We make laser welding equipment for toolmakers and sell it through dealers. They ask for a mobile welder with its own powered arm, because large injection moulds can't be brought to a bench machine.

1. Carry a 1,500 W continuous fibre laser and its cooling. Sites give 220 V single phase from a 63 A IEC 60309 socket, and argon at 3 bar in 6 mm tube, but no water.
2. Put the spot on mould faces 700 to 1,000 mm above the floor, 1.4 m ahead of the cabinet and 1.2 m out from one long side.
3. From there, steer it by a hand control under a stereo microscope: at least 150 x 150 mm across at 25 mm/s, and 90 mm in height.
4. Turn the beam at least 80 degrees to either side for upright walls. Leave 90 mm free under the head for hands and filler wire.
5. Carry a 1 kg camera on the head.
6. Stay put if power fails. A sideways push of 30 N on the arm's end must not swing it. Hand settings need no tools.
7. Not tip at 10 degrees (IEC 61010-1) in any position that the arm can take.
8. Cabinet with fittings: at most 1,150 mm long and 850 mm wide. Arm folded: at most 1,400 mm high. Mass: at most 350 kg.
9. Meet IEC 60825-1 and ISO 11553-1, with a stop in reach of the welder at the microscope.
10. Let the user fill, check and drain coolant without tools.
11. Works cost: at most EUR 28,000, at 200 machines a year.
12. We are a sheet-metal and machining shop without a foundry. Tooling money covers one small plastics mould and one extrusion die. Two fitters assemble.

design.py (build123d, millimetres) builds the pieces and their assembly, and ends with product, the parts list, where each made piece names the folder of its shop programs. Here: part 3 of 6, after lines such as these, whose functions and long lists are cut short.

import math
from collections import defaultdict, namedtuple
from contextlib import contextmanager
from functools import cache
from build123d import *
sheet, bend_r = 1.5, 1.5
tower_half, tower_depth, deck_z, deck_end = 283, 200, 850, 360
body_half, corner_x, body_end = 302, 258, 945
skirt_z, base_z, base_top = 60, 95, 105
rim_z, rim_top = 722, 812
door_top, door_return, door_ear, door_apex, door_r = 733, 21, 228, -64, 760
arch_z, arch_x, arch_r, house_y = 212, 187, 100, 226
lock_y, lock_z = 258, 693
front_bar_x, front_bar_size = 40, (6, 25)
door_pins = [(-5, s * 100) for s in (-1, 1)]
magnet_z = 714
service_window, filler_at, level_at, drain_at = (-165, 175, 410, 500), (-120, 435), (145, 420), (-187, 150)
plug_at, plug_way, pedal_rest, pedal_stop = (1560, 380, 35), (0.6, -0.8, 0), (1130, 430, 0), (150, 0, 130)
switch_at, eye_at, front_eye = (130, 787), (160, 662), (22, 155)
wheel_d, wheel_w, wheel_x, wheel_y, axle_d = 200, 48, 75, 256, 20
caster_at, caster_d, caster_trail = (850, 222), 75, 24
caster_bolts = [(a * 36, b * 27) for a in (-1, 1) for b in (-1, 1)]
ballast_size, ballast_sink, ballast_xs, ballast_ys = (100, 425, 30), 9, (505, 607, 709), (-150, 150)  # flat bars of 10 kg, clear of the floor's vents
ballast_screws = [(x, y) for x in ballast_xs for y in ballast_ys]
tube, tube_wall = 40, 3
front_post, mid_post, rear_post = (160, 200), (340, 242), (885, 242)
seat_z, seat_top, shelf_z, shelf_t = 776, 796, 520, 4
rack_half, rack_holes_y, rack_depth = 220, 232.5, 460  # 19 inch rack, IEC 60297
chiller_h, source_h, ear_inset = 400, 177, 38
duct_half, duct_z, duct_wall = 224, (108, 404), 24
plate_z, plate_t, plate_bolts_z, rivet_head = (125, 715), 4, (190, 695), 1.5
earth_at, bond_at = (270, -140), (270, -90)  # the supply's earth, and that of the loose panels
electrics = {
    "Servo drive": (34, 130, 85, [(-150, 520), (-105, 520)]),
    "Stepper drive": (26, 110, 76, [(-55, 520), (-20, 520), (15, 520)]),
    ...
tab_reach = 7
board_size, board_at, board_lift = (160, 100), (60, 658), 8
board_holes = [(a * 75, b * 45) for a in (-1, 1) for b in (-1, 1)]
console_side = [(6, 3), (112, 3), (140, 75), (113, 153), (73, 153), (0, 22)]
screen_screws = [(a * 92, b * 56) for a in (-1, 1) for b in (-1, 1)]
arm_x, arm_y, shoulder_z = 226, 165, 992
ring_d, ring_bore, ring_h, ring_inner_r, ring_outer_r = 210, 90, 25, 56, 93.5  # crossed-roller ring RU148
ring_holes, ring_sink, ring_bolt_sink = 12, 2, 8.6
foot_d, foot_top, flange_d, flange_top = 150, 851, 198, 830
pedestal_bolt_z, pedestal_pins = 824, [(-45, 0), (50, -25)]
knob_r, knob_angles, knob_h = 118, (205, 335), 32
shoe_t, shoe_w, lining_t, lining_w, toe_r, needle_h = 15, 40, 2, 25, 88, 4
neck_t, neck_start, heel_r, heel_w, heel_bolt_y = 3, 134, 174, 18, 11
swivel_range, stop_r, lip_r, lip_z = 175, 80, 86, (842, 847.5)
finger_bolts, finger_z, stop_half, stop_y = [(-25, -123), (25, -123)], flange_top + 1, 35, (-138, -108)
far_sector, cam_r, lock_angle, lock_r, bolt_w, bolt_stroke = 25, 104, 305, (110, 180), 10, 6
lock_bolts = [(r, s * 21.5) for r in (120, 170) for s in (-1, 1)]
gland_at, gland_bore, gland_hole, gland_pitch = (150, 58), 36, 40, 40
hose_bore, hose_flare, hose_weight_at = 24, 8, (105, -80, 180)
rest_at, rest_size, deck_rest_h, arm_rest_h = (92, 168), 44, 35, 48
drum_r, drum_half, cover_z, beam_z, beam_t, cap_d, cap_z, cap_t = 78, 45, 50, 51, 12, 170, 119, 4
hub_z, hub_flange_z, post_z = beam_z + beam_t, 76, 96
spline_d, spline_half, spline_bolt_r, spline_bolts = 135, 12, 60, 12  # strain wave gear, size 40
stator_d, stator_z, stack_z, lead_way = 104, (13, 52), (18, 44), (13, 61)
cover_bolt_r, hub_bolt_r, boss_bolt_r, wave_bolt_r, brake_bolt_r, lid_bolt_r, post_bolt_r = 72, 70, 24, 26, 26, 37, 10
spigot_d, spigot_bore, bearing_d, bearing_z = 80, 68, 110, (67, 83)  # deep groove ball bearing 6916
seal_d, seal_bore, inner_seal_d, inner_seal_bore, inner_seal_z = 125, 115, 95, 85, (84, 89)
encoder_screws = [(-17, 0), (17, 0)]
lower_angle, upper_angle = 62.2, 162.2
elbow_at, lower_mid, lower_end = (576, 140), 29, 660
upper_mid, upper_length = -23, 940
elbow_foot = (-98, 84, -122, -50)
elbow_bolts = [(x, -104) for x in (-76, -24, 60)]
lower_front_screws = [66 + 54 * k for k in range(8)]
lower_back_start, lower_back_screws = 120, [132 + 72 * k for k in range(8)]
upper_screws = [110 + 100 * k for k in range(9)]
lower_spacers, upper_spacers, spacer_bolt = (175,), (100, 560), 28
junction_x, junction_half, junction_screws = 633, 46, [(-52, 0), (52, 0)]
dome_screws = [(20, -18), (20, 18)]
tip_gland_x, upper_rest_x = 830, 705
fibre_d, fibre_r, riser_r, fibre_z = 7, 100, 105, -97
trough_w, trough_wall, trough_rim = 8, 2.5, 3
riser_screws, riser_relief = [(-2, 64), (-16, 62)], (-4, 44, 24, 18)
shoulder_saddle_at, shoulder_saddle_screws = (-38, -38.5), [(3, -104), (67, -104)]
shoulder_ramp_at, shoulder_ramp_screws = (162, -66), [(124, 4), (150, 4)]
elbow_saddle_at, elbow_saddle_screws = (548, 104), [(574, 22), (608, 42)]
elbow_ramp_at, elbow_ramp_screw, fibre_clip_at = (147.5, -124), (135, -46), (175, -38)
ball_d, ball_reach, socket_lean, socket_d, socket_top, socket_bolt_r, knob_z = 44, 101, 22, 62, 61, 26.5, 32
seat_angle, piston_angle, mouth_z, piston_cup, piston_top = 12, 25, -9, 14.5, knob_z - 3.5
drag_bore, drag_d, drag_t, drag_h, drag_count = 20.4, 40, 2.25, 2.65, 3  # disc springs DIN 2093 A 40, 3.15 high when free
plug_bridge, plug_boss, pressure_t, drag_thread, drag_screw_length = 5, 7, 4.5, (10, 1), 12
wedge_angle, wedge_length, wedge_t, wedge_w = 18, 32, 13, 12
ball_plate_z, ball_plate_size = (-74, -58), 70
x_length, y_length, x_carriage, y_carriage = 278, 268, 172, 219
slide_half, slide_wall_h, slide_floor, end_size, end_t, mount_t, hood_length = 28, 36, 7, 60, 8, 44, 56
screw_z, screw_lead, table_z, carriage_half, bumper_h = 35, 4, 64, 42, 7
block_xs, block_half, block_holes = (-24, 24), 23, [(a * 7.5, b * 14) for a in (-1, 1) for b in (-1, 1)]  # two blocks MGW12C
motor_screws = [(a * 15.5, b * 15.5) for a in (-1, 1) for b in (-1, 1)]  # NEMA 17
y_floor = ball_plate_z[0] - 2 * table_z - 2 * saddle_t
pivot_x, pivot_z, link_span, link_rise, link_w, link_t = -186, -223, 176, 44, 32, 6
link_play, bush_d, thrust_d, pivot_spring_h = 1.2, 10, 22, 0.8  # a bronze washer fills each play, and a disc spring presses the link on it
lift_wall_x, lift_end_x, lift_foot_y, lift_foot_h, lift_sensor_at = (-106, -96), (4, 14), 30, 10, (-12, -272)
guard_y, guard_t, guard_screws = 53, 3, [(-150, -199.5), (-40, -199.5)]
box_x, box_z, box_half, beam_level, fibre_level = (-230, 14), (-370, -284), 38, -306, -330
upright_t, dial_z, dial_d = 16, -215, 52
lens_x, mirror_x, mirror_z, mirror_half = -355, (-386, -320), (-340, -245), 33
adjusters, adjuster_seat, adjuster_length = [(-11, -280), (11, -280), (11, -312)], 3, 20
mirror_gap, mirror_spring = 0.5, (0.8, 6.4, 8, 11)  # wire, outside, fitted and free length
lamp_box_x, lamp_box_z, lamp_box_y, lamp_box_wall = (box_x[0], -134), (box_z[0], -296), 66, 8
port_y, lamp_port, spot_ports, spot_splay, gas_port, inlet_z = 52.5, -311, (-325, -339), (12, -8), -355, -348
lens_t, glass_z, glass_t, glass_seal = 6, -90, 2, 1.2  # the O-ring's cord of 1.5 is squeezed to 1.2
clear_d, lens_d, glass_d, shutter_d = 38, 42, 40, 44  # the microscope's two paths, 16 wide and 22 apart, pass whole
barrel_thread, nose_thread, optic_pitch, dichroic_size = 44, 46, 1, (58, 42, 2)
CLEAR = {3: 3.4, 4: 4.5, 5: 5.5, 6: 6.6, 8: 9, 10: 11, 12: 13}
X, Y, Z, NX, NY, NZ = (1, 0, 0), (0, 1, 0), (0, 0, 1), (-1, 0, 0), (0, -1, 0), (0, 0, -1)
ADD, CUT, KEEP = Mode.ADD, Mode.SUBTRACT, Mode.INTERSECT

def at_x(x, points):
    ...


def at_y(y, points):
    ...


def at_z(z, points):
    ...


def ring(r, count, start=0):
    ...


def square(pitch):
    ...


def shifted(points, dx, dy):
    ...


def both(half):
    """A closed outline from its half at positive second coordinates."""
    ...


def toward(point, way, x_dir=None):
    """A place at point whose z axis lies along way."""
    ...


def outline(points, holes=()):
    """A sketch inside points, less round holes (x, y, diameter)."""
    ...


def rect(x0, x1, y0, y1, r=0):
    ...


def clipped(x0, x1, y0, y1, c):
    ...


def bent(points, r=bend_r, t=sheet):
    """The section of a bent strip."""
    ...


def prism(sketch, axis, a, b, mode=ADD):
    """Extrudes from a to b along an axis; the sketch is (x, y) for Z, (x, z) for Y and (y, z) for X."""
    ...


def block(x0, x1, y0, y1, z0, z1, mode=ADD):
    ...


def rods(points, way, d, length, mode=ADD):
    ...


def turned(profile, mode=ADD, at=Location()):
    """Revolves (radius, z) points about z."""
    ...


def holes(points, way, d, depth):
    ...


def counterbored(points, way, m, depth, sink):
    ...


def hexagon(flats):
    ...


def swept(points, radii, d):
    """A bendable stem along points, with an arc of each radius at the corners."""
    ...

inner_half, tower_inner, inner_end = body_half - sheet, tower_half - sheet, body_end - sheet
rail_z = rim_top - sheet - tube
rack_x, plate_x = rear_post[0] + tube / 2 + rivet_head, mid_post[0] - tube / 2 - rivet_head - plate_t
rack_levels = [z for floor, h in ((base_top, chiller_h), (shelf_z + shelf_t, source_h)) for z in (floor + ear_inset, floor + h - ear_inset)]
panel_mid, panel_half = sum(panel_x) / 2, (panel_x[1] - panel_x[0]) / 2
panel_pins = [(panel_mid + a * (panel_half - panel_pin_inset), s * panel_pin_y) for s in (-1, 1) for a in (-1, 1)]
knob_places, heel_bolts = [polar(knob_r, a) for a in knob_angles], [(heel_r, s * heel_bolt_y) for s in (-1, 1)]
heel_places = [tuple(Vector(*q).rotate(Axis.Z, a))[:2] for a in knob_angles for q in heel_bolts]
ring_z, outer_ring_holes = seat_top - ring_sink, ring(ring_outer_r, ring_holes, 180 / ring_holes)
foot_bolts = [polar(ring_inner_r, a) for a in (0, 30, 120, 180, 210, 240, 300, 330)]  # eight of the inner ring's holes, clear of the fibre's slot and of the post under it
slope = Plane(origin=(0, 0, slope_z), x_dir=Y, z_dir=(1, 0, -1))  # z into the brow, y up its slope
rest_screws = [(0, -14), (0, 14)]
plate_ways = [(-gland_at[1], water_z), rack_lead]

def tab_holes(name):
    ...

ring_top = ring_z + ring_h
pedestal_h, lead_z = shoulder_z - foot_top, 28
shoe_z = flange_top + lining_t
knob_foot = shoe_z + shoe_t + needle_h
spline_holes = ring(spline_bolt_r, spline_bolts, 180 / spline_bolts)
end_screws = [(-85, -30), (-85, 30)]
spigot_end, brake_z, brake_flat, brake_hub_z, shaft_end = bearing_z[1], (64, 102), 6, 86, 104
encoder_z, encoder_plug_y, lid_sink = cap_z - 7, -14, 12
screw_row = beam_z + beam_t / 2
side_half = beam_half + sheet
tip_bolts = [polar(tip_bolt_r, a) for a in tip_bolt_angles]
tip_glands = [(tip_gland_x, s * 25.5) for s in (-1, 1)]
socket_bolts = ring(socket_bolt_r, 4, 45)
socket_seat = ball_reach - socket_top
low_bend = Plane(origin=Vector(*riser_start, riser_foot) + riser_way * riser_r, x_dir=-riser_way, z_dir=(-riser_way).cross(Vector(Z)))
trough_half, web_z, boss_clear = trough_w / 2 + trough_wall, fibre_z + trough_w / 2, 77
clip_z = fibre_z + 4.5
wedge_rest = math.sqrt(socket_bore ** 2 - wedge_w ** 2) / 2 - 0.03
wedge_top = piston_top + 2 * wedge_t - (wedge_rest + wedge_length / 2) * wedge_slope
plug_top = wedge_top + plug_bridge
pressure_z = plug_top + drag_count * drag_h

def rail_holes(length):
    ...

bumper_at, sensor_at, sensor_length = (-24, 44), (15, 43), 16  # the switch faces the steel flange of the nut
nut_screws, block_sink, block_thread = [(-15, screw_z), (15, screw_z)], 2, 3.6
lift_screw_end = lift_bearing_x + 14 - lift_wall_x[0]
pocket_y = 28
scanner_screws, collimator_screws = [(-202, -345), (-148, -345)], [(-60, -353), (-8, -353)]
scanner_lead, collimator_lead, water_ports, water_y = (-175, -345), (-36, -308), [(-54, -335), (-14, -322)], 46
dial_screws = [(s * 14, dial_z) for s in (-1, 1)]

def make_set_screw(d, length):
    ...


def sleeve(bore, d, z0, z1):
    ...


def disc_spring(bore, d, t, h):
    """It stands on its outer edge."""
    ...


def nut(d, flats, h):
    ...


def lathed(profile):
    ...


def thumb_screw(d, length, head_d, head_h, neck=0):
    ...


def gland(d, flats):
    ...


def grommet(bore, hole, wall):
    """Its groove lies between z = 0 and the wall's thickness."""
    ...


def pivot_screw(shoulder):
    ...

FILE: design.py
def make_conduit_flange():
    with BuildPart() as p:
        prism(rect(-25, 25, -25, 25, 4), Z, 0, 4)
        turned([(18, 4), (22, 4), (22, 14), (20, 22), (18, 22)])
        rods([(0, 0, 0)], NZ, gland_hole - 0.3, 4)
        holes([(0, 0, -4)], Z, gland_bore, 26)
        holes(at_z(0, square(gland_pitch)), Z, 4.5, 4)
    return p.part


def make_hose_guide():
    """The hoses slide through it, and bend over its flared mouth whichever way the swivel draws them."""
    r = hose_bore / 2
    with BuildPart() as p:
        prism(rect(-25, 25, -25, 25, 4), Z, 0, 4)
        turned([(0, -4), (gland_hole / 2 - 0.15, -4), (gland_hole / 2 - 0.15, 0), (22, 0), (22, 14), (r + hose_flare + 0.5, 22), (0, 22)])
        turned([(0, -4), (r + 2, -4), (r, -2), (r, 22, hose_flare), (r + hose_flare + 1, 22), (r + hose_flare + 1, 23), (0, 23)], CUT)
        holes(at_z(0, square(gland_pitch)), Z, 4.5, 4)
    return p.part


def make_hose_weight():
    return lathed([(11, -25), (25, -25, 8), (25, 25, 8), (11, 25)])


def rack_unit(height):
    """Its ears lie on the posts at x = 0."""
    block(-rack_depth, 0, -rack_half, rack_half, 0, height)
    block(0, 3, -241.3, 241.3, 0.5, height)
    holes([(0, s * rack_holes_y, z) for s in (-1, 1) for z in (ear_inset, height - ear_inset)], X, 7, 3)
    for s in (-1, 1):
        prism(bent([(3, height / 2 - 55), (30, height / 2 - 55), (30, height / 2 + 55), (3, height / 2 + 55)], 3, 8), Y, s * 186, s * 194)


def make_laser_source():
    with BuildPart() as p:
        rack_unit(source_h)
        block(2, 3, -150, 150, 30, source_h - 30, CUT)
    return p.part


def make_chiller():
    """It draws air at both sides, and blows it out between its handles; filler, display, level glass and drain are on this face."""
    with BuildPart() as p:
        rack_unit(chiller_h)
        turned([(0, -20), (20, -20), (20, 36), (24, 36), (24, 50), (0, 50)], at=toward((3, filler_at[0], filler_at[1] - base_top), (1, 0, 1)))
        block(3, 8, -10, 110, chiller_h - 80, chiller_h - 35)
        block(3, 6, level_at[0] - 8, level_at[0] + 8, level_at[1] - base_top, chiller_h - 15)
        turned([(0, 0), (8, 0), (8, 42), (6, 42), (6, 56), (0, 56)], at=toward((3, drain_at[0], drain_at[1] - base_top), X))
        block(0, 3, -175, 175, 32, duct_z[1] - duct_wall - base_top, CUT)
        for s in (-1, 1):
            holes([(x, s * rack_half, chiller_h / 2) for x in (-345, -115)], (0, -s, 0), 215, 8)
    return p.part

def make_air_duct():
    """Drawn as fitted: the rear panel squeezes it by a quarter on the chiller's face."""
    with BuildPart() as p:
        prism(rect(-duct_half, duct_half, *duct_z), X, rack_x + 3, body_end)
        prism(rect(duct_wall - duct_half, duct_half - duct_wall, duct_z[0] + duct_wall, duct_z[1] - duct_wall), X, rack_x + 3, body_end, CUT)
    return p.part


def make_emission_lamp():
    with BuildPart() as p:
        block(-150, 150, -5, 5, 0, 4)
    return p.part


def make_foot_pedal():
    x, _, top = pedal_stop
    with BuildPart() as p:
        prism(outline([(0, 0), (200, 0), (200, 100, 10), (90, 100, 30), (0, 45, 10)]), Y, -65, 65)
        prism(rect(x - 24, x + 24, -24, 24, 6), Z, 100, top)
        prism(outline([(90, 34), (200, 18), (200, 97), (90, 97, 20)]), Y, -62, 62, CUT)
        holes([(x, 0, top - 3)], NZ, 40, top - 90)
        holes([pedal_stop], NZ, 16.2, 3)
        prism(outline([(10, 8), (84, 8), (84, 66), (100, 66), (100, 86), (80, 86), (10, 42)]), Y, -15, 15, CUT)
        holes([(0, 0, 20)], X, 7, 10)
    return p.part


def make_plate_unit(name):
    w, h, d = electrics[name][:3]
    with BuildPart() as p:
        prism(rect(-w / 2, w / 2, -h / 2 - 2 * tab_reach, h / 2 + 2 * tab_reach, 3), Z, 0, 2)
        block(-w / 2, w / 2, -h / 2, h / 2, 0, d - 10)
        block(-w / 2, w / 2, 16 - h / 2, h / 2 - 16, 0, d)
        holes(at_z(0, tab_holes(name)), Z, 4.5, 2)
        holes([(x * w / 3.5, s * (h / 2 - 8), d - 10) for x in (-1, 0, 1) for s in (-1, 1)], NZ, min(5, w / 5), 4)
    return p.part


def make_main_switch():
    with BuildPart() as p:
        prism(rect(-32, 32, -32, 32, 4), Z, 0, 8)
        rods([(0, 0, 8)], Z, 58, 10)
        rods([(0, 0, 0)], NZ, 22, 12)
        holes([(0, 0, 18)], NZ, 8.05, 24)
    return p.part


def make_main_switch_knob():
    with BuildPart() as p:
        turned([(0, -5), (4, -5), (4, 18.03), (27, 18.03), (27, 26), (24, 29), (0, 29)])
        prism(rect(-24, 24, -5, 5, 4), Z, 29, 42)
    return p.part


def make_main_switch_block():
    with BuildPart() as p:
        block(-24, 24, -24, 24, -sheet - 45, -sheet)
        holes([(0, 0, -sheet)], NZ, 22, 14)
    return p.part


def make_screen():
    with BuildPart() as p:
        prism(outline([(-98, 63, 5), (-98, -61, 4), (20, -61), (30, -69, 4), (98, -69, 4), (98, 63, 5)]), Z, 0, 6)
        block(-86, 86, -51, 51, -20, 0)
        block(-77, 77, -39, 47, 5, 6, CUT)
        holes(at_z(0, screen_screws), Z, 3, 5.2)
    return p.part


def make_screen_glass():
    with BuildPart() as p:
        block(-77, 77, -39, 47, 5, 5.8)
    return p.part


def make_key_switch():
    with BuildPart() as p:
        turned([(0, -26), (8, -26), (8, 0), (10, 0), (10, 6), (8, 9), (0, 9)])
        prism(outline([(-3, 9), (3, 9), (3, 14), (10, 17, 3), (10, 32, 5), (-10, 32, 5), (-10, 17, 3), (-3, 14)]), X, -2, 2)
    return p.part


def make_joystick():
    with BuildPart() as p:
        prism(rect(-23, 23, -23, 23, 4), Z, 0, 3)
        turned([(0, -28), (16.5, -28), (16.5, 3), (19, 3), (19, 9), (15, 11), (15, 16), (11, 18), (11, 23), (7, 25), (7, 30), (15, 33), (19, 44), (19, 72), (15, 80), (0, 80)])
        holes(at_z(0, square(36)), Z, CLEAR[3], 3)
    return p.part


# ---------------------------------------------------------------- bought units of the arm
def make_swivel_outer_ring():
    with BuildPart() as p:
        turned([(74, 0), (ring_d / 2, 0), (ring_d / 2, ring_h), (74, ring_h), (74, 18.5), (80, 12.5), (74, 6.5)])
        counterbored(at_z(ring_h, outer_ring_holes), NZ, 8, ring_h, ring_bolt_sink)
    return p.part


def make_swivel_inner_ring():
    with BuildPart() as p:
        turned([(ring_bore / 2, 0), (73.95, 0), (73.95, 6.52), (79.93, 12.5), (73.95, 18.48), (73.95, ring_h), (ring_bore / 2, ring_h)])
        counterbored(at_z(0, ring(ring_inner_r, ring_holes)), Z, 8, ring_h, ring_bolt_sink)
    return p.part


bolt_z, bolt_tip, bolt_collar = flange_top - bolt_w, flange_d / 2 + 0.5, (135, 140)


def make_sector_lock():
    """Its x axis points away from the swivel's."""
    w = bolt_w / 2 + 0.05
    with BuildPart() as p:
        prism(rect(*lock_r, -28, 28, 4), Z, seat_top, seat_top + 3)
        block(*lock_r, -16, 16, seat_top, flange_top + 8)
        holes(at_z(seat_top, lock_bolts), Z, CLEAR[6], 3)
        block(lock_r[0], lock_r[1] - 8, -w, w, bolt_z - 0.05, flange_top + 0.05, CUT)
        block(bolt_collar[0], bolt_collar[1] + bolt_stroke, -9, 9, bolt_z - 0.05, flange_top + 0.05, CUT)
    return p.part


def make_sector_bolt():
    w = bolt_w / 2
    with BuildPart() as p:
        prism(outline(both([(bolt_tip, w - 1), (bolt_tip + 1, w), (bolt_collar[0], w), (bolt_collar[0], 8), (bolt_collar[1], 8), (bolt_collar[1], w), (lock_r[1] - 20, w)])), Z, bolt_z, flange_top)
    return p.part


def make_circular_spline():
    with BuildPart() as p:
        add(sleeve(104.1, spline_d, -spline_half, spline_half))
        holes(at_z(-spline_half, spline_holes), Z, 6, 2 * spline_half)
    return p.part


def make_flexspline():
    with BuildPart() as p:
        turned([(16, -42), (32, -42), (32, -37), (52, -37, 3), (52, 11), (50.6, 11), (50.6, -35.8, 2), (32, -35.8), (32, -30), (16, -30)])
        holes(at_z(-42, ring(boss_bolt_r, 8)), Z, 10, 12)
    return p.part


def make_wave_generator():
    with BuildPart() as p:
        turned([(10, -6), (50.55, -6), (50.55, 10), (40, 10), (40, 7), (32, 7), (32, 10), (10, 10)])
        holes(at_z(10, ring(wave_bolt_r, 4, 45)), NZ, 4, 12)
    return p.part


def make_joint_stator():
    (z0, z1), (s0, s1) = stator_z, stack_z
    return lathed([(35.5, s0), (38, s0), (38, z0), (47, z0), (47, s0), (stator_d / 2, s0), (stator_d / 2, s1), (49, s1), (49, z1), (38, z1), (38, s1), (35.5, s1)])


def make_joint_brake():
    with BuildPart() as p:
        add(sleeve(22.2, 62, *brake_z))
        counterbored(at_z(brake_z[1], ring(brake_bolt_r, 3, 90)), NZ, 3, brake_z[1] - brake_z[0], 4)
    return p.part


def make_brake_hub():
    span = brake_hub_z + 1, brake_z[1] - 1
    with BuildPart() as p:
        add(sleeve(14, 22, *span))
        block(brake_flat + 0.02, 8, -5, 5, *span)
    return p.part


def make_joint_encoder():
    with BuildPart() as p:
        prism(rect(-21, 21, -4.5, 4.5, 4), Z, encoder_z - 1.6, encoder_z)
        prism(rect(-4.5, 4.5, encoder_plug_y - 4, 0, 2), Z, encoder_z - 1.6, encoder_z)
        block(-3, 3, -3, 3, encoder_z - 4, encoder_z)
        block(-4, 4, encoder_plug_y - 2.5, encoder_plug_y + 2.5, encoder_z - 7, encoder_z)
        holes(at_z(encoder_z, encoder_screws), NZ, 3.2, 1.6)
    return p.part


rail_section = [(12, 7), (12, 11.5), (10.8, 12.5), (12, 13.5), (12, 15.5)]


def make_junction_box():
    with BuildPart() as p:
        prism(rect(-junction_half - 12, junction_half + 12, -8, 8, 4), Z, 0, 2)
        prism(rect(-junction_half, junction_half, -24, 24, 3), Z, 0, 26)
        holes(at_z(0, junction_screws), Z, CLEAR[4], 2)
    return p.part


def make_fibre_clip():
    """Its tab lies on the post at z = 0."""
    y, z = elbow_ramp_at[1] + fibre_r - fibre_clip_at[1], fibre_z - clip_z
    with BuildPart() as p:
        block(-6, 6, -5, y, -2, 0)
        rods([(-6, y, z)], X, fibre_d + 4, 12)
        holes([(-6, y, z)], X, fibre_d, 12)
        holes([(0, 0, 0)], NZ, CLEAR[4], 2)
    return p.part


def make_slide_rail(length):
    with BuildPart() as p:
        prism(outline(rail_section + [(-y, z) for y, z in reversed(rail_section)]), X, 2, length - 2)
        counterbored(at_z(15.5, rail_holes(length)), NZ, 4, 8.5, 4.5)
    return p.part


def make_slide_block():
    way = [(12.015, 10), (12.015, 11.51), (10.825, 12.5), (12.015, 13.49), (12.015, 15.53)]
    with BuildPart() as p:
        block(-block_half, block_half, -20, 20, 10.4, 21)
        prism(outline(way + [(-y, z) for y, z in reversed(way)]), X, -block_half, block_half, CUT)
        holes(at_z(21, block_holes), NZ, 3, block_thread)
    return p.part


def make_ball_screw(length):
    return lathed([(0, -5), (4.004, -5), (4.004, 0), (5, 0), (5, 1), (6, 1), (6, length - 1), (5.5, length - 1), (5.5, length), (4.004, length), (4.004, length + 14), (4, length + 14), (4, length + 27), (0, length + 27)])


def make_ball_nut():
    with BuildPart() as p:
        rods([(0, 0, screw_z)], X, 22, 30)
        prism(rect(-19, 19, screw_z - 12, screw_z + 12, 8), X, -5, 0)
        holes([(-5, 0, screw_z)], X, 12.1, 35)
        counterbored(at_x(-5, nut_screws), X, 3, 5, 3)
    return p.part


def make_stepper(length, brake=0):
    """NEMA 17; its face lies at z = 0 and its body below."""
    with BuildPart() as p:
        prism(clipped(-21, 21, -21, 21, 4), Z, -length, 0)
        rods([(0, 0, 0)], Z, 22, 2)
        if brake:
            rods([(0, 0, -length)], NZ, 39, brake)
        holes([(0, 0, 2)], NZ, 5.1, 36)
        holes(at_z(0, motor_screws), NZ, 3, 5)
    return p.part


def make_lift_nut():
    with BuildPart() as p:
        turned([(4.05, -3.5), (11, -3.5), (11, 0), (5.1, 0), (5.1, 12), (4.05, 12)])
        holes([(s * 8.5, 0, 0) for s in (-1, 1)], NZ, 3, 3.5)
    return p.part


# ---------------------------------------------------------------- bought units of the head
def make_scanner():
    """The shafts of its two mirrors stand square to each other, so the spot swings both ways."""
    x, slant = -175, Vector(1, 0, -1).normalized()
    first = Vector(x, 0, fibre_level)
    with BuildPart() as p:
        prism(rect(-208, -142, -355, -295, 8), Y, 14, pocket_y)
        for z in (beam_level, fibre_level):
            with Locations(Location((x, 0, z), (0, -45, 0))):
                Box(2, 20, 20)
        rods([(x, 14, beam_level)], NY, 3, 5)
        rods([first + slant * 9], slant, 3, 8)
        rods([first + slant * 16], slant, 12, 18)
        rods([first + slant * 25], Y, 10, 14)
        holes(at_y(pocket_y, scanner_screws), NY, 4, 8)
    return p.part


def make_collimator():
    with BuildPart() as p:
        prism(rect(-66, -2, -359, -347, 5), Y, -10, pocket_y)
        rods([(-66, 0, fibre_level)], X, 38, 64)
        block(-50, -22, 5, pocket_y, -328, -300)
        block(-60, -8, 10, pocket_y, -341, -316)
        holes(at_y(pocket_y, water_ports), NY, 5, 6)
        holes([(-66, 0, fibre_level)], X, 22, 8)
        holes([(-2, 0, fibre_level)], NX, 22, 8)
        holes(at_y(pocket_y, collimator_screws), NY, 4, 8)
    return p.part


def make_water_elbow():
    with BuildPart() as p:
        turned([(0, -4), (2.5, -4), (2.5, 0), (4.5, 0), (4.5, 12), (5.5, 12), (5.5, 24), (0, 24)])
        rods([(0, 0, water_y - pocket_y)], X, 10, 14)
        holes([(14, 0, water_y - pocket_y)], NX, 6, 8)
    return p.part


def make_dial():
    with BuildPart() as p:
        turned([(0, 0), (dial_d / 2, 0), (dial_d / 2, 18), (dial_d / 2 - 2, 20), (22, 20), (22, 19.5), (0, 19.5)])
        holes([(0, y, 0) for y, _ in dial_screws], Z, 3, 6)
    return p.part


spring_seat_x, mirror_thread = mirror_x[0] + mirror_spring[2], 6


def make_mirror_mount():
    """It floats on three springs, and the adjusters draw it against them."""
    x, back, half, seat = mirror_x[0] + mirror_gap, spring_seat_x + mirror_thread, 22, beam_level + dichroic_size[2] * math.sqrt(2)
    with BuildPart() as p:
        prism(outline([(x, seat - half), (lens_x - half, seat - half), (lens_x + half, seat + half), (lens_x + half, -278), (back, -278), (back, -273), (x, -273)]), Y, -half, half)
        holes([(lens_x, 0, -330)], Z, clear_d, 60)
        holes(at_x(x, adjusters), X, 7, spring_seat_x - x)
        holes(at_x(x, adjusters), X, 4, back - x)
    return p.part


def make_dichroic_glass():
    length, width, t = dichroic_size
    with BuildPart() as p:
        extrude(Plane(origin=(lens_x, 0, beam_level), x_dir=(1, 0, 1), z_dir=(-1, 0, 1)) * rect(1 - length / 2, 1 + length / 2, -width / 2, width / 2, 6), amount=t)
    return p.part


eyepiece_way, eyepiece_at, eyepiece_y = Vector(-1, 0, 1).normalized(), (-408, -208), 31


def make_microscope():
    z = mirror_z[1]
    with BuildPart() as p:
        turned([(0, -8), (25, -8), (25, -6.2), (23.5, -6.2), (23.5, -1.8), (25, -1.8), (25, 0), (0, 0)], at=Pos(lens_x, 0, z))
        prism(outline([(-392, z), (-319, z), (-319, z + 20, 6), (-368, z + 36, 10), (-385, z + 52), (-412, z + 25)]), Y, -31, 31)
        for s in (-1, 1):
            turned([(0, -32), (24, -32, 6), (24, 0, 3), (0, 0)], at=toward((eyepiece_at[0] + 7, s * (eyepiece_y - 4), eyepiece_at[1] + 7), eyepiece_way))
            rods([(eyepiece_at[0], s * eyepiece_y, eyepiece_at[1])], -eyepiece_way, 34, 24)
    return p.part


def make_eyepiece():
    return lathed([(0, 0), (15, 0), (15, 58), (17, 58), (17, 92), (16, 96), (11, 96), (11, 92), (0, 92)])


lamp_way, lamp_bend = Vector(-0.42, 0.1, -0.9).normalized(), Vector(-262, -54, -350)
lamp_line = [(lamp_box_x[0], port_y, lamp_port), (-282, port_y, lamp_port), (-286, 42, -240), (-284, -58, -236), (-266, -70, -300), tuple(lamp_bend), tuple(lamp_bend + lamp_way * 37)]


def make_lamp_neck():
    with BuildPart() as p:
        swept(lamp_line, (28, 40, 40, 60, 60), 9)
        rods([lamp_line[0]], NX, 11, 5)
        rods([lamp_line[0]], X, 6, lamp_box_wall)
    return p.part


def make_lamp_head():
    with BuildPart() as p:
        turned([(0, 0), (10, 0), (12, 3), (12, 10), (23, 42), (23, 52), (19, 54), (19, 66), (16, 66), (16, 63), (0, 63)])
        holes(at_z(28, ring(20.5, 6)), Z, 3, 16)
    return p.part


def make_spot_light():
    """A gooseneck; its stud lies along x from the origin."""
    with BuildPart() as p:
        swept([(0, 0, 0), (-79, 0, 0), (-79, 0, -75), (-83, -4, -95)], (30, 60), 8)
        rods([(0, 0, 0)], X, 5, lamp_box_wall)
        rods([(-82.8, -3.8, -94)], (-1, -1, -5), 11, 20)
    return p.part


gas_stem, gas_fitting_x = lamp_box_wall + 7, lamp_box_x[0] + lamp_box_wall + 1
gas_mouth = (lamp_box_x[0] + gas_stem, port_y, gas_port)
hose_line = [(lamp_box_x[0] - 8, port_y, gas_port), (-260, 56, -355), (-281, 69, -354), (-296, 92, -372), (-304, 106, -404), (-322, 97, -432), (-337, 72, -454)]
nozzle_way = Vector(0.03, -0.53, -0.85).normalized()


def make_gas_hose():
    line = Edge.make_spline([Vector(q) for q in hose_line], [Vector(NX), nozzle_way])
    count = round(line.length / 12)
    joints = [line.position_at(k / count) for k in range(count + 1)]
    with BuildPart() as p:
        for a, b in zip(joints, joints[1:]):
            n = (b - a).length
            turned([(0, 0), (4.2, 0), (7.5, 0.45 * n), (7.5, 0.7 * n), (5.5, n + 1.5), (0, n + 1.5)], at=toward(a, b - a))
        turned([(0, 0), (4, 0), (4, gas_stem), (7, gas_stem), (7, gas_stem + 10), (0, gas_stem + 10)], at=toward(gas_mouth, NX))
        turned([(0, 0), (7.5, 0), (7.5, 18), (5.96, 18), (5.96, 8), (0, 8)], at=toward(hose_line[-1], nozzle_way))
        with Locations(*joints):
            Sphere(3, mode=CUT)
        for a, b in zip([Vector(gas_mouth), *joints], [*joints, joints[-1] + nozzle_way * 9]):
            holes([a], b - a, 4, (b - a).length)
    return p.part


# ---------------------------------------------------------------- small bought parts
@cache
def make_clinch_nut_m6():
    return lathed([(3, -0.9), (4.36, -0.9), (4.36, 0), (5.5, 0), (5.5, 4), (3, 4)])


@cache
def make_earth_lug():
    return sleeve(6.4, 12, 0, 1)


@cache
def make_toothed_washer():
    return sleeve(6.4, 11, 0, 0.7)


@cache
def make_axle_washer():
    return sleeve(8.4, 24, 0, 2)


@cache
def make_washer_m4():
    return sleeve(4.3, 9, 0, 0.8)


@cache
def make_nut_m12():
    return nut(12, 18, 10.8)


@cache
def make_deck_grommet():
    return grommet(12, 16, sheet)


@cache
def make_nut_m8():
    return nut(8, 13, 6.8)


@cache
def make_joint_rotor():
    return sleeve(40, 70, stack_z[0] + 1, stack_z[1] + 1)


@cache
def make_pilot_bearing_outer():
    return sleeve(18, 24, 0, 5)


@cache
def make_pilot_bearing_inner():
    return sleeve(15, 17.9, 0, 5)


@cache
def make_rotor_bearing_outer():
    return sleeve(23.9, 32, 0, 7)


@cache
def make_rotor_bearing_inner():
    return sleeve(20, 23.8, 0, 7)


@cache
def make_encoder_magnet():
    return lathed([(0, 0), (3, 0), (3, 3), (0, 3)])


@cache
def make_joint_bearing_inner():
    (z0, z1), z = bearing_z, sum(bearing_z) / 2
    return lathed([(spigot_d / 2, z0), (47.45, z0), (47.45, z - 3), (50.45, z), (47.45, z + 3), (47.45, z1), (spigot_d / 2, z1)])


@cache
def make_joint_bearing_outer():
    (z0, z1), z = bearing_z, sum(bearing_z) / 2
    return lathed([(47.5, z0), (bearing_d / 2, z0), (bearing_d / 2, z1), (47.5, z1), (47.5, z + 3), (50.5, z), (47.5, z - 3)])


@cache
def make_motor_socket():
    return lathed([(0, -10), (8, -10), (8, 0), (10, 0), (10, 3), (8.5, 3), (8.5, 10), (0, 10)])


@cache
def make_shoe_lining():
    with BuildPart() as p:
        block(toe_r, flange_d / 2, -lining_w / 2, lining_w / 2, flange_top, shoe_z)
    return p.part


@cache
def make_needle_bearing():
    return sleeve(8.1, 21, 0, needle_h)


@cache
def make_drag_spring():
    """Drawn as fitted."""
    return disc_spring(drag_bore, drag_d, drag_t, drag_h)


@cache
def make_drag_screw():
    with BuildPart() as p:
        add(make_set_screw(drag_thread[0], drag_screw_length))
        prism(hexagon(5), Z, -4, 0, CUT)
    return p.part


@cache
def make_standoff_m3x12():
    return sleeve(3, 4.2, 0, 12)


@cache
def make_plate_grommet():
    return grommet(50, 56, plate_t)


@cache
def make_joint_seal():
    return sleeve(seal_bore, seal_d + 0.04, beam_z, beam_z + 7)


@cache
def make_inner_seal():
    return sleeve(inner_seal_bore, inner_seal_d + 0.04, *inner_seal_z)


@cache
def make_fibre_socket():
    return lathed([(6, -10), (12, -10), (12, 0), (19, 0), (19, 14), (17, 14), (17, 18), (20, 18), (20, 38), (14, 40), (14, 62), (11, 76), (0, 76), (0, 20), (6, 20)])


@cache
def make_gland_m20():
    return gland(20, 24)


@cache
def make_gland_m32():
    return gland(32, 36)


@cache
def make_mirror_adjuster():
    return thumb_screw(4, adjuster_length, 11, 7, 9)


@cache
def make_adjuster_seat():
    return sleeve(4.2, 10, 0, adjuster_seat)


@cache
def make_focus_lens():
    return lathed([(0, 0), (lens_d / 2, 0), (lens_d / 2, lens_t), (0, lens_t)])


@cache
def make_cover_glass():
    return lathed([(0, 0), (glass_d / 2, 0), (glass_d / 2, glass_t), (0, glass_t)])


@cache
def make_glass_seal():
    with BuildPart() as p:
        Torus(glass_d / 2 - 0.75, 0.75)
    return p.part


@cache
def make_gas_fitting():
    return lathed([(4, 0), (6, 0), (6, 11), (5.5, 11), (5.5, 22), (3, 22), (3, 10), (2, 10), (2, 7), (4, 7)])


@cache
def make_viewing_shutter():
    return lathed([(0, 0), (shutter_d / 2, 0), (shutter_d / 2, 6), (0, 6)])


@cache
def make_eyepiece_ring():
    return sleeve(30, 38, 34, 50)


@cache
def make_shield_knob():
    return thumb_screw(4, 14, 18, 8, 2)


@cache
def make_roll_screw():
    return lathed([(0, 0), (2.5, 0), (2.5, 16), (7, 16), (7, 22), (6, 23), (0, 23)])


@cache
def make_lift_screw():
    step = lift_end_x[0] - 1 - lift_wall_x[0]
    return lathed([(0, -33.9), (2.5, -33.9), (2.5, 2.1), (4, 2.1), (4, step), (3, step), (3, lift_screw_end), (0, lift_screw_end)])


@cache
def make_lift_bearing_seat():
    return sleeve(6.2, 14, 0, 2.5)


@cache
def make_lift_bearing_ring():
    return sleeve(6, 13.8, 2.5, 5)


@cache
def make_lock_nut_m6():
    with BuildPart() as p:
        add(nut(6, 10, 5.2))
        add(sleeve(6, 9.4, 5.2, 7))
    return p.part


@cache
def make_link_bush():
    """It lies flush in the link, whose outer face is at z = 0."""
    return sleeve(8.01, bush_d + 0.02, -link_t, 0)


@cache
def make_pivot_spring():
    """Drawn as fitted."""
    return disc_spring(8.2, 18, 0.5, pivot_spring_h)


@cache
def make_lift_rod():
    return lathed([(0, 0), (3.5, 0), (4, 0.5), (4, 109.5), (3.5, 110), (0, 110)])


@cache
def make_home_switch():
    return lathed([(0, 0), (2.5, 0), (2.5, sensor_length), (0, sensor_length)])


@cache
def make_lock_nut_m5():
    return nut(5, 8, 2.5)


@cache
def make_short_pivot_screw():
    return pivot_screw(link_t + link_play + pivot_spring_h)


@cache
def make_thrust_bearing_outer():
    return sleeve(12.5, 22, 0, 14)


@cache
def make_thrust_bearing_inner():
    return sleeve(8, 12.4, 0, 14)


@cache
def make_coupling():
    return lathed([(4, -4), (6, -4), (6, 0), (9.5, 0), (9.5, 22), (2.5, 22), (2.5, 10), (4, 10)])


@cache
def make_slide_motor_shaft():
    return lathed([(0, -33.9), (2.5, -33.9), (2.5, 15), (0, 15)])


@cache
def make_slide_bumper():
    return lathed([(0, -bumper_h), (3.35, -bumper_h), (4, 0), (0, 0)])


@cache
def make_hood_grommet():
    return grommet(5, 8, 3)


@cache
def make_tail_bearing_outer():
    return lathed([(5.35, 0), (8, 0), (8, 5), (5.35, 5), (5.35, 3.2), (6.05, 2.5), (5.35, 1.8)])


@cache
def make_tail_bearing_inner():
    return lathed([(4, 0), (5.3, 0), (5.3, 1.8), (6, 2.5), (5.3, 3.2), (5.3, 5), (4, 5)])


@cache
def make_tail_spring():
    return sleeve(12, 15.8, 0, 1)


@cache
def make_long_pivot_screw():
    return pivot_screw(2 * (link_t + link_play) + pivot_spring_h)


@cache
def make_guard_spacer():
    return sleeve(4.3, 8, 0, guard_y - slide_half)


@cache
def make_stop_button():
    return lathed([(0, -26), (8, -26), (8, 0), (10, 0), (10, 5), (7, 5), (7, 11), (15, 12), (15, 21, 4), (0, 22)])


@cache
def make_switch_nut():
    return nut(16, 19, 4)


@cache
def make_gland_m16():
    return gland(16, 19)


@cache
def make_gland_nut_m16():
    return nut(16, 22, 4)


@cache
def make_console_foot():
    return lathed([(0, -3), (5, -3), (6, 0), (0, 0)])


@cache
def make_console_spacer():
    return sleeve(4.3, 10, 0, console_side[0][1])


@cache
def make_panel_magnet():
    return lathed([(0, 0), (5, 0), (5, 3), (0, 3)])


@cache
def make_push_button():
    return lathed([(0, -22), (8, -22), (8, 0), (9.5, 0), (9.5, 1), (8, 2), (6, 2), (6, 3), (0, 3)])


@cache
def make_gland_nut_m20():
    return nut(20, 26, 5)


@cache
def make_gland_nut_m32():
    return nut(32, 39, 6)


@cache
def make_gas_inlet():
    return lathed([(3, -12), (10, -12), (10, 0), (13, 0), (13, 4), (6.5, 4), (6.5, 14), (3, 14)])


@cache
def make_mains_plug():
    r = plug_at[2]
    return lathed([(0, 0), (14, 0), (18, 35), (31, 60), (31, 150), (r, 150), (r, 162), (31, 162), (31, 230), (28, 230), (28, 165), (0, 165)])


@cache
def make_rear_socket():
    return lathed([(0, -12), (8, -12), (8, 0), (9.5, 0), (9.5, 2), (8, 2), (8, 7), (6, 7), (6, 1), (0, 1)])


# ---------------------------------------------------------------- where each copy goes, in the order of assembly
Mount = namedtuple("Mount", "body frame")
Drum = namedtuple("Drum", "name mount covers")
places, bodies, joins, order = defaultdict(list), defaultdict(list), [], []
benches = [order]
HOME = Location()


def point(on, p):
    return [round(v, 3) for v in (on.frame * Pos(*p)).position]


def heading(on, way):
    return [round(v, 5) for v in ((on.frame * Pos(*way)).position - on.frame.position).normalized()]


def moved(on, at=HOME, body=None):
    return Mount(body or on.body, on.frame * at)


def put(on, name, at=HOME, way=None, travel=60, fixed=(), then=()):
    """Places one copy, or a list of them, in one step; way: the side it comes from; fixed: (other copy, join) pairs; then: further moves outward, along the cabinet's axes."""
    names = []
    for place in at if isinstance(at, list) else [at]:
        places[name].append(on.frame * place)
        names.append(f"{name}-{len(places[name])}")
        joins.extend([names[-1], other, how] for other, how in fixed)
    bodies[on.body] += names
    if way == "with":
        benches[-1][-1]["put"] += names
    elif then:
        benches[-1].append({"put": list(names), "path": [[travel * v for v in heading(on, way)], *map(list, then)]})
    else:
        benches[-1].append({"put": list(names), **({"from": heading(on, way), "travel": travel} if way and benches[-1] else {})})
    return names if isinstance(at, list) else names[0]


@contextmanager
def aside(name, on, way, travel, **more):
    """What is placed inside is built on the bench, and then goes in as one."""
    benches.append([])
    yield
    steps = benches.pop()
    benches[-1] += [{"group": name, "steps": steps}, {"put": ["@" + name], **({"from": heading(on, way), "travel": travel} if benches[-1] else {}), **more}]


def screws(on, name, points, way, then=()):
    """Screws whose shanks point along way."""
    back = tuple(-Vector(way))
    return put(on, name, [toward(p, back) for p in points], back, float(name.rpartition("x")[2]) + 3, then=then)


def welded(*others):
    return [(other, "weld") for other in others]


cart = Mount("cart", HOME)
brow = moved(cart, Location(slope))
near_far = (-1, 1)


def weld_frame():
    """MIG fillets on the frame, TIG stitches on the skins."""
    base = put(cart, "Base plate")
    put(cart, "Front bar", Pos(front_bar_x, 0, base_z), NZ, 30, welded(base))
    for s in near_far:
        put(cart, "Wheel axle", toward((wheel_x, s * (wheel_y - wheel_w / 2 - 0.5), wheel_d / 2), (0, s, 0)), (0, s, 0), 80, welded(base))
    front = [put(cart, "Front post", Pos(front_post[0], s * front_post[1], base_top) * Rot(0, 0, 90 + 90 * s), Z, 60, welded(base)) for s in near_far]
    middle = [put(cart, "Middle post", Pos(mid_post[0], s * mid_post[1], base_top), Z, 60, welded(base)) for s in near_far]
    rear = [put(cart, name, Pos(rear_post[0], s * rear_post[1], base_top), Z, 60, welded(base)) for s, name in zip(near_far, ("Near rear post", "Far rear post"))]
    put(cart, "Shelf", HOME, Z, 320, welded(*middle, *rear))
    seat = put(cart, "Seat plate", HOME, Z, 60, welded(*front, *middle))
    rails = [put(cart, "Top rail", toward((deck_end, s * mid_post[1], rail_z + tube / 2), X, (0, -1, 0)), Z, 60, welded(seat, post)) for s, post in zip(near_far, rear)]
    put(cart, "Rear rail", toward((rear_post[0], tube / 2 - rear_post[1], rail_z + tube / 2), Y), Z, 60, welded(*rear))
    top = put(cart, "Top frame", HOME, Z, 60, welded(*rails))
    for s, post, hand in zip(near_far, front, ("Near", "Far")):
        out, flip, name = (0, s, 0), Rot(90 + 90 * s, 0, 0), f"{hand} tower side"
        put(cart, "Eye boss", toward((eye_at[0], s * (front_post[1] + tube / 2), eye_at[1]), out), out, 80, welded(post))
        wall = put(cart, "Wheel wall", Pos(0, s * (house_y - sheet / 2), 0), out, 100, welded(base))
        guard = put(cart, "Wheel guard", Pos(0, s * (house_y + tower_inner) / 2, 0), out, 80, welded(wall))
        with aside(name.lower(), cart, out, 80):
            side = put(cart, name, fixed=welded(guard, base))
            put(cart, "Clinch nut M6", toward((door_return + sheet, s * lock_y, lock_z), X), X, 10, [(side, "press")])
        corner = put(cart, "Front corner", Pos(0, 0, (skirt_z + rim_z) / 2) * flip, out, 60, welded(base, side))
        back = put(cart, f"{hand} rear corner", HOME, out, 80, welded(base))
        put(cart, "Sill", Pos(panel_mid, 0, 0) * Rot(0, 0, 90 + 90 * s), out, 60, welded(base))
        rim = put(cart, "Rim", Pos(0, 0, (rim_z + rim_top) / 2) * flip, (1, s, 0), 80, welded(top, corner, back))
        catch = put(cart, "Panel stop", toward((panel_mid, s * inner_half, rim_z), (0, -s, 0)), NZ, 40, welded(rim), [(0, 40 * s, 0)])
        put(cart, "Panel magnet", toward((panel_mid, s * inner_half, magnet_z), (0, -s, 0)), out, 20, [(catch, "glue")])  # keeps the unlatched panel standing
        put(cart, "Dowel 6x16", [Pos(x, y, base_z + 1) for x, y in panel_pins if y * s > 0], Z, 20, [(base, "press")], [(0, 60 * s, 0)])
    put(cart, "Dowel 6x16", [Pos(*q, base_z + 1) for q in door_pins], Z, 20, [(base, "press")], [(-80, 0, 0)])
    for s, ahead, behind in zip(near_far, middle, rear):
        put(cart, "Rivet nut", [toward((plate_x + plate_t, s * mid_post[1], z), NX) for z in plate_bolts_z], NX, 20, [(ahead, "crimp")], [(0, -140 * s, 0), (-380, 0, 0)])
        put(cart, "Rivet nut", [toward((rack_x, s * rack_holes_y, z), X) for z in rack_levels], X, 70, [(behind, "crimp")])
    by_the_door = [(0, 100, 0), (-350, 0, 0)]
    # The coat is masked round both earth screws, and a toothed washer bites into the steel under each lug.
    put(cart, "Toothed washer", [Pos(*q, base_top) for q in (earth_at, bond_at)], Z, 10, then=by_the_door)
    put(cart, "Earth lug", [Pos(*q, base_top + 0.7) for q in (earth_at, bond_at)], Z, 10, then=by_the_door)
    screws(cart, "Cap screw M6x10", at_z(base_top + 1.7, [earth_at, bond_at]), NZ, by_the_door)

def fit_running_gear():
    for s, side in zip(near_far, ("near", "far")):
        out = (0, s, 0)
        end = wheel_y + wheel_w / 2 + 0.5
        put(moved(cart, body=f"{side} wheel"), "Wheel", toward((wheel_x, s * wheel_y, wheel_d / 2), out), out, 70)
        put(cart, "Axle washer", toward((wheel_x, s * end, wheel_d / 2), out), out, 20)
        screws(cart, "Button screw M8x16", [(wheel_x, s * (end + 2), wheel_d / 2)], (0, -s, 0))
        caster = moved(cart, Pos(caster_at[0], s * caster_at[1], base_z))
        put(caster, "Caster plate", HOME, NZ, 40)
        put(moved(caster, body=f"{side} caster"), "Caster fork", HOME, "with")
        put(moved(caster, body=f"{side} caster wheel"), "Caster wheel", toward((caster_trail, 0, caster_d / 2 - base_z), Y), "with")
        for a in near_far:
            screws(caster, "Cap screw M8x12", at_z(-3, [q for q in caster_bolts if q[0] * a > 0]), Z, [(40 * a, 0, 0), (0, 0, -60)])
        put(cart, "Eye bolt", toward((front_eye[0], s * front_eye[1], base_z), NZ, Y), NZ, 25)
        put(cart, "Nut M12", Pos(front_eye[0], s * front_eye[1], base_top), Z, 20, then=[(-80, 0, 0)])
        put(cart, "Eye bolt", toward((eye_at[0], s * tower_half, eye_at[1]), out, Z), out, 30)
    put(cart, "Ballast bar", [Pos(x, 0, base_z) for x in ballast_xs], NZ, 40)
    screws(cart, "Cap screw M8x30", at_z(base_z - ballast_size[2] + ballast_sink, ballast_screws), Z)


plate = moved(cart, toward((plate_x, 0, 0), NX, NY))


def fit_electrics():
    with aside("electrical plate", cart, NY, 620):
        carrier = put(plate, "Electrical plate")
        put(plate, "Standoff M3x12", [Pos(*q, -plate_t) for q in shifted(board_holes, *board_at)], NZ, 15, [(carrier, "press")])
    screws(plate, "Cap screw M6x20", [(s * mid_post[1], z, 0) for s in near_far for z in plate_bolts_z], NZ)
    put(plate, "Plate grommet", [Pos(*q, -plate_t) for q in plate_ways], Z, 20, [(carrier, "snap")], [(0, 60, 0), (-380, 0, 0)])
    for name, unit in electrics.items():
        put(plate, name, [Pos(x, y, 0) for x, y in unit[3]], Z, 330)
        screws(plate, "Cap screw M4x6", [(x + a, y + b, 2) for x, y in unit[3] for a, b in tab_holes(name)], NZ)
    put(plate, "Main board", Pos(*board_at, board_lift), Z, 330)
    screws(plate, "Cap screw M3x6", at_z(board_lift + 1.6, shifted(board_holes, *board_at)), NZ)
    for name, floor, levels in (("Chiller", base_top, rack_levels[:2]), ("Laser source", shelf_z + shelf_t, rack_levels[2:])):
        put(cart, name, Pos(rack_x, 0, floor), X, 600)
        screws(cart, "Cap screw M6x20", [(rack_x + 3, s * rack_holes_y, z) for s in near_far for z in levels], NX)


switch = moved(cart, toward((switch_at[0], -tower_half, switch_at[1]), NY))


def fit_main_switch():
    put(switch, "Main switch block", HOME, Y, 100)
    put(switch, "Main switch", HOME, Z, 30)
    put(moved(switch, body="main switch"), "Main switch knob", HOME, "with")


def build_joint(name, on, housing, link, foot_y):
    """A drum with its gear, motor, covers and brake."""
    rotor, far = moved(on, body=f"{name} rotor"), Rot(180, 0, 0)
    case = put(on, housing)
    put(on, "Motor socket", toward((0, foot_y, lead_z), NY), NY, 15)
    put(on, "Circular spline", HOME, NZ, 70)
    put(link, "Flexspline", HOME, "with")
    put(rotor, "Wave generator", HOME, "with")
    screws(on, "Cap screw M6x40", at_z(drum_half - 10, spline_holes), NZ)
    shaft = put(rotor, "Rotor shaft", HOME, Z, 90)
    screws(rotor, "Cap screw M4x14", at_z(14, ring(wave_bolt_r, 4, 45)), NZ)
    put(on, "Joint stator", HOME, Z, 95, [(case, "glue")])
    put(rotor, "Joint rotor", HOME, "with", fixed=[(shaft, "glue")])
    with aside(f"{name} output shaft", on, NZ, 40):
        stub = put(link, "Output shaft", far)
        put(link, "Pilot bearing outer", Pos(0, 0, -35), Z, 10, [(stub, "press")])
        put(rotor, "Pilot bearing inner", Pos(0, 0, -35), "with", fixed=[(shaft, "press")])
    with aside(f"{name} motor cover", on, Z, 65):
        covers = [put(on, "Motor cover")]
        put(on, "Rotor bearing outer", Pos(0, 0, 55), NZ, 30, [(covers[0], "press")])
        put(rotor, "Rotor bearing inner", Pos(0, 0, 55), "with", fixed=[(shaft, "press")])
    covers.append(put(on, "Gear cover", far, NZ, 60))
    put(on, "Joint brake", HOME, Z, 45)
    put(rotor, "Brake hub", HOME, "with", fixed=[(shaft, "glue")])
    screws(on, "Cap screw M3x40", at_z(brake_z[1] - 4, ring(brake_bolt_r, 3, 90)), NZ)
    put(rotor, "Encoder magnet", Pos(0, 0, shaft_end), Z, 10, [(shaft, "glue")])
    for side in (HOME, far):
        screws(moved(on, side), "Flat screw M4x12", at_z(cover_z, ring(cover_bolt_r, 6)), NZ)
    return Drum(name, on, covers)


def fit_encoder(name, on):
    """Its cover closes on the near bearing's inner ring."""
    with aside(f"{name} encoder", on, Z, 30):
        put(on, "Encoder cover")
        put(on, "Joint encoder", HOME, NZ, 35)
        screws(on, "Button screw M3x6", at_z(encoder_z - 1.6, encoder_screws), Z)
    screws(on, "Cap screw M3x30", at_z(cap_z - lid_sink, ring(lid_bolt_r, 4, 45)), NZ)


def hang_beam(name, link, side, joint, extras=None):
    """One beam of a link with its seal, hub and output bearing; side 1 is the near one."""
    way, half = (0, 0, side), moved(link, HOME if side > 0 else Rot(180, 0, 0))
    hub_name = "Idle hub" if side > 0 else "Drive hub"
    with aside(f"{name.lower()} {'near' if side > 0 else 'far'}", link, way, 75):
        rail = put(link, name, Pos(0, 0, side * screw_row))
        put(half, "Joint seal", HOME, NZ, 20, [(rail, "press")])
        if extras:
            extras(side)
    put(half, "Hub shim", HOME, Z, 60)
    # The hub lies on its back, and its bearing is pressed in by the outer ring. The inner ring then slides onto the cover's spigot
    #   in medium-strength retaining compound, so that no fitting force passes the balls.
    with aside(f"{joint.name} {hub_name.lower()}", half, Z, 62):
        hub = put(half, hub_name)
        put(half, "Joint bearing outer", HOME, NZ, 30, [(hub, "press")])
        put(moved(half, body=joint.mount.body), "Joint bearing inner", HOME, "with", fixed=[(joint.covers[side < 0], "glue")])
    screws(half, "Cap screw M6x25", at_z(hub_flange_z, ring(hub_bolt_r, 8, 22.5)), NZ)
    if side < 0:
        screws(half, "Cap screw M10x65", at_z(post_z, ring(boss_bolt_r, 8)), NZ)
    else:
        fit_encoder(joint.name, joint.mount)
        put(half, "Inner seal", HOME, Z, 40, [(hub, "press")])


swivel = Mount("swivel", Pos(arm_x, arm_y, 0))
seat = moved(swivel, body="cart")
lock = moved(seat, Rot(0, 0, lock_angle))
shoulder = moved(swivel, toward((0, 0, shoulder_z), NY))
lower = moved(shoulder, Rot(0, 0, lower_angle), "lower link")
elbow = moved(lower, Pos(*elbow_at, 0))
upper = moved(elbow, Rot(0, 0, upper_angle - lower_angle), "upper link")
junction = moved(upper, Pos(junction_x, upper_mid, -beam_z))
tip = moved(upper, Pos(upper_length, upper_mid, 0) * Rot(0, 0, -socket_lean))
socket = moved(tip, toward((0, ball_reach, 0), NY))
head = Mount("x slide", Pos(socket.frame.position))


def fit_swivel():
    by_the_door = [(0, 0, -50), (0, -80, 0), (-380, 0, 0)]
    put(seat, "Swivel outer ring", Pos(0, 0, ring_z), Z, 60)
    put(swivel, "Swivel inner ring", Pos(0, 0, ring_z), "with")
    screws(seat, "Cap screw M8x30", at_z(ring_top - ring_bolt_sink, outer_ring_holes), NZ)
    with aside("swivel foot", swivel, Z, 80):
        foot = put(swivel, "Swivel foot")
        put(swivel, "Stop pin", Pos(0, stop_r, lip_z[1] - 24), Z, 35, [(foot, "press")])
        put(swivel, "Dowel 6x16", [Pos(*q, foot_top - 8) for q in pedestal_pins], Z, 20, [(foot, "press")])
        put(swivel, "Fibre riser", HOME, Z, 30)
        benches[-1][-1]["turn"] = {"at": point(swivel, low_bend.origin), "axis": heading(swivel, low_bend.z_dir), "angle": 55}
        screws(swivel, "Button screw M4x10", at_z(foot_top + 3, riser_screws), NZ)
    screws(swivel, "Cap screw M8x35", at_z(ring_z + ring_bolt_sink, foot_bolts), Z, by_the_door)
    put(seat, "Stop post", HOME, Z, 30)
    put(seat, "Stop finger", HOME, NY, 15, then=[(0, 0, 40)])
    screws(seat, "Button screw M10x60", at_z(finger_z + 10, finger_bolts), NZ)
    put(lock, "Sector lock", HOME, Z, 60)
    put(moved(lock, body="sector bolt"), "Sector bolt", HOME, "with")
    screws(lock, "Cap screw M6x16", at_z(seat_top + 3, lock_bolts), NZ, [(0, 0, 30)])
    for k, angle in enumerate(knob_angles, 1):
        with aside(f"swivel shoe {k}", seat, Z, 30):
            put(seat, "Shoe lining", Rot(0, 0, angle), NZ, 10, [(put(seat, "Swivel shoe", Rot(0, 0, angle)), "glue")])
    screws(seat, "Cap screw M8x55", at_z(shoe_z + neck_t, heel_places), NZ)


def fit_swivel_knobs():
    """Each turns its screw on a needle bearing: 2.5 N m press the lining on with 0.95 kN, and the two hold 70 N m."""
    for k, (at, angle) in enumerate(zip(knob_places, knob_angles), 1):
        knob = moved(seat, Pos(*at, knob_foot) * Rot(0, 0, angle))
        put(knob, "Needle bearing", Pos(0, 0, -needle_h), Z, 10)
        with aside(f"swivel knob {k}", seat, Z, 75):
            put(knob, "Swivel knob")
            screws(knob, "Cap screw M8x100", [(0, 0, knob_h)], NZ)
            screws(knob, "Set screw M6x16", [(20, 0, knob_h / 2 + 2)], NX)


def fit_fibre_guides():
    """They go on from the far side; the fibre is laid into them before the covers and caps."""
    put(shoulder, "Shoulder saddle", HOME, NZ, 50)
    screws(shoulder, "Button screw M4x10", at_z(-cover_z - 4, shoulder_saddle_screws), Z)
    put(lower, "Shoulder ramp", HOME, NZ, 50)
    screws(lower, "Cap screw M4x14", at_z(-hub_z - 4, shoulder_ramp_screws), Z)
    put(upper, "Elbow ramp", HOME, NZ, 50)
    screws(upper, "Cap screw M4x14", at_z(-hub_z - 4, [elbow_ramp_screw]), Z)
    put(upper, "Fibre clip", Pos(*fibre_clip_at, clip_z), NZ, 20)
    screws(upper, "Cap screw M4x40", at_z(clip_z - 2, [fibre_clip_at]), Z)
    put(lower, "Elbow saddle", HOME, NZ, 50)
    screws(lower, "Cap screw M4x40", at_z(web_z - trough_wall, elbow_saddle_screws), Z)


def fit_links(shoulder_drum):
    hang_beam("Lower beam", lower, -1, shoulder_drum)
    put(lower, "Link spacer", [Pos(x, lower_mid, 0) for x in lower_spacers], Z, 60)
    with aside("elbow", lower, Z, 180):
        elbow_drum = build_joint("elbow", elbow, "Elbow housing", upper, elbow_foot[2])
    hang_beam("Lower beam", lower, 1, shoulder_drum)
    for s in near_far:
        screws(lower, "Button screw M10x30", at_z(s * hub_z, shifted(elbow_bolts, *elbow_at)), (0, 0, -s))
        screws(lower, "Button screw M8x25", [(x, lower_mid + a * spacer_bolt, s * hub_z) for x in lower_spacers for a in near_far], (0, 0, -s))

    def dome(side):
        end = moved(upper, Pos(upper_length, upper_mid, 0) * Rot(90 - 90 * side, 0, 0))
        put(end, "Tip dome", HOME, Z, 30)
        screws(end, "Tapping screw 4.8x25", at_z(beam_z, dome_screws), Z)

    hang_beam("Upper beam", upper, -1, elbow_drum, dome)
    put(junction, "Junction box", HOME, Z, 20)
    screws(junction, "Cap screw M4x10", at_z(2, junction_screws), NZ)
    put(upper, "Link spacer", [Pos(x, upper_mid, 0) for x in upper_spacers], Z, 60)
    with aside("ball joint", upper, Z, 60):
        put(socket, "Ball socket")
        put(head, "Ball stud", HOME, tuple(Vector(heading(socket, Z))), 110)
        benches[-1][-1].update({"turn": {"at": point(head, (0, 0, 0)), "axis": list(Y), "angle": round(180 - upper_angle + socket_lean, 1)}})
        put(socket, "Ball piston", HOME, Z, 60)
        put(socket, "Ball wedge", Pos(wedge_length / 2, 0, piston_top), Z, 40)
        put(socket, "Ball wedge", Pos(-wedge_rest, 0, wedge_top) * Rot(0, 180, 0), Z, 40)
        put(socket, "Ball plug", HOME, Z, 40)
        for k in range(drag_count):
            put(socket, "Drag spring", Pos(0, 0, plug_top + (k + k % 2) * drag_h) * Rot(180 * k, 0, 0), Z, 20)
        put(socket, "Pressure disc", Pos(0, 0, pressure_z), Z, 20)
        knob = moved(socket, toward((0, 0, knob_z), X))
        put(knob, "Ball knob", HOME, Z, 30)
        screws(knob, "Button screw M5x8", [(0, 0, 65)], NZ)
        put(tip, "Tip drum", HOME, NY, 30)
        put(tip, "Cap screw M5x16", [toward(q, NY) for q in at_y(socket_seat - 6, socket_bolts)], NY, 100)
        put(socket, "Drag screw", Pos(0, 0, pressure_z + pressure_t + drag_screw_length), Z, 100)
    hang_beam("Upper beam", upper, 1, elbow_drum, dome)
    for s in near_far:
        screws(upper, "Button screw M8x25", [(x, upper_mid + a * spacer_bolt, s * hub_z) for x in upper_spacers for a in near_far] + at_z(s * hub_z, shifted(tip_bolts, upper_length, upper_mid)), (0, 0, -s))


def fit_rest(on, name, height):
    """For shipping, a strut of the crate is set between the two rests' bolts."""
    put(on, name, HOME, Z, 20)
    screws(on, "Tapping screw 4.2x25", at_z(18, rest_screws), NZ, [tuple(Vector(heading(on, Z)) * height)])
    put(on, "Nut M8", Pos(0, 0, height), Z, 15)
    put(on, "Rest bolt", Pos(0, 0, height + 14), Z, 35)


def fit_flange(on, name):
    put(on, name, HOME, Z, 15)
    screws(on, "Tapping screw 4.2x9.5", at_z(4, square(gland_pitch)), NZ)


def cover_links():
    for link, mid, sides, covers in ((lower, lower_mid, ("Far lower side", "Near lower side"), (("Lower back cover", lower_back_screws), ("Lower front cover", lower_front_screws))),
                                     (upper, upper_mid, ("Far upper side", "Near upper side"), (("Upper top cover", upper_screws), ("Upper bottom cover", upper_screws)))):
        for s, name in zip(near_far, sides):
            put(link, name, HOME, (0, 0, s), 80)
        for s, (name, row) in zip(near_far, covers):
            face = moved(link, toward((0, mid + s * side_half, 0), (0, s, 0)))
            put(face, name, HOME, Z, 12)
            screws(face, "Button screw M4x10", [(x, a * screw_row, sheet) for x in row for a in near_far], NZ)
    for at in tip_glands:
        fit_flange(moved(face, Pos(*at, sheet)), "Conduit flange")
    fit_rest(moved(face, Pos(upper_rest_x, 0, sheet)), "Arm rest", arm_rest_h)
    end = moved(lower, Pos(lower_end, lower_mid, 0))
    put(end, "Link end", HOME, X, 20)
    screws(end, "Button screw M4x10", at_x(sheet, shifted(end_screws, elbow_at[1] - lower_mid, 0)), NX)
    for housing, link in ((shoulder, lower), (elbow, upper)):
        far = moved(link, Rot(180, 0, 0))
        put(far, "Cap post", HOME, Z, 20)
        for on, screw in ((housing, "Button screw M4x10"), (far, "Button screw M4x35")):
            put(on, "Joint cap", HOME, Z, 20)
            screws(on, screw, at_z(cap_z + cap_t, ring(post_bolt_r, 4, 45)), NZ)


x_slide = moved(head, toward((0, -x_carriage, ball_plate_z[0]), NZ, Y))
y_slide = moved(head, Pos(-y_carriage, 0, y_floor), "y slide")
saddles = moved(head, body="saddle")
box = moved(head, body="optics box")
roll = moved(head, body="head")


def fit_home_switch(on, face, way, nut_from):
    """It is screwed in until it switches, and then locked."""
    put(on, "Home switch", toward(face, way), way, 20)
    put(on, "Lock nut M5", toward(Vector(face) + Vector(way) * nut_from, way), way, 10)
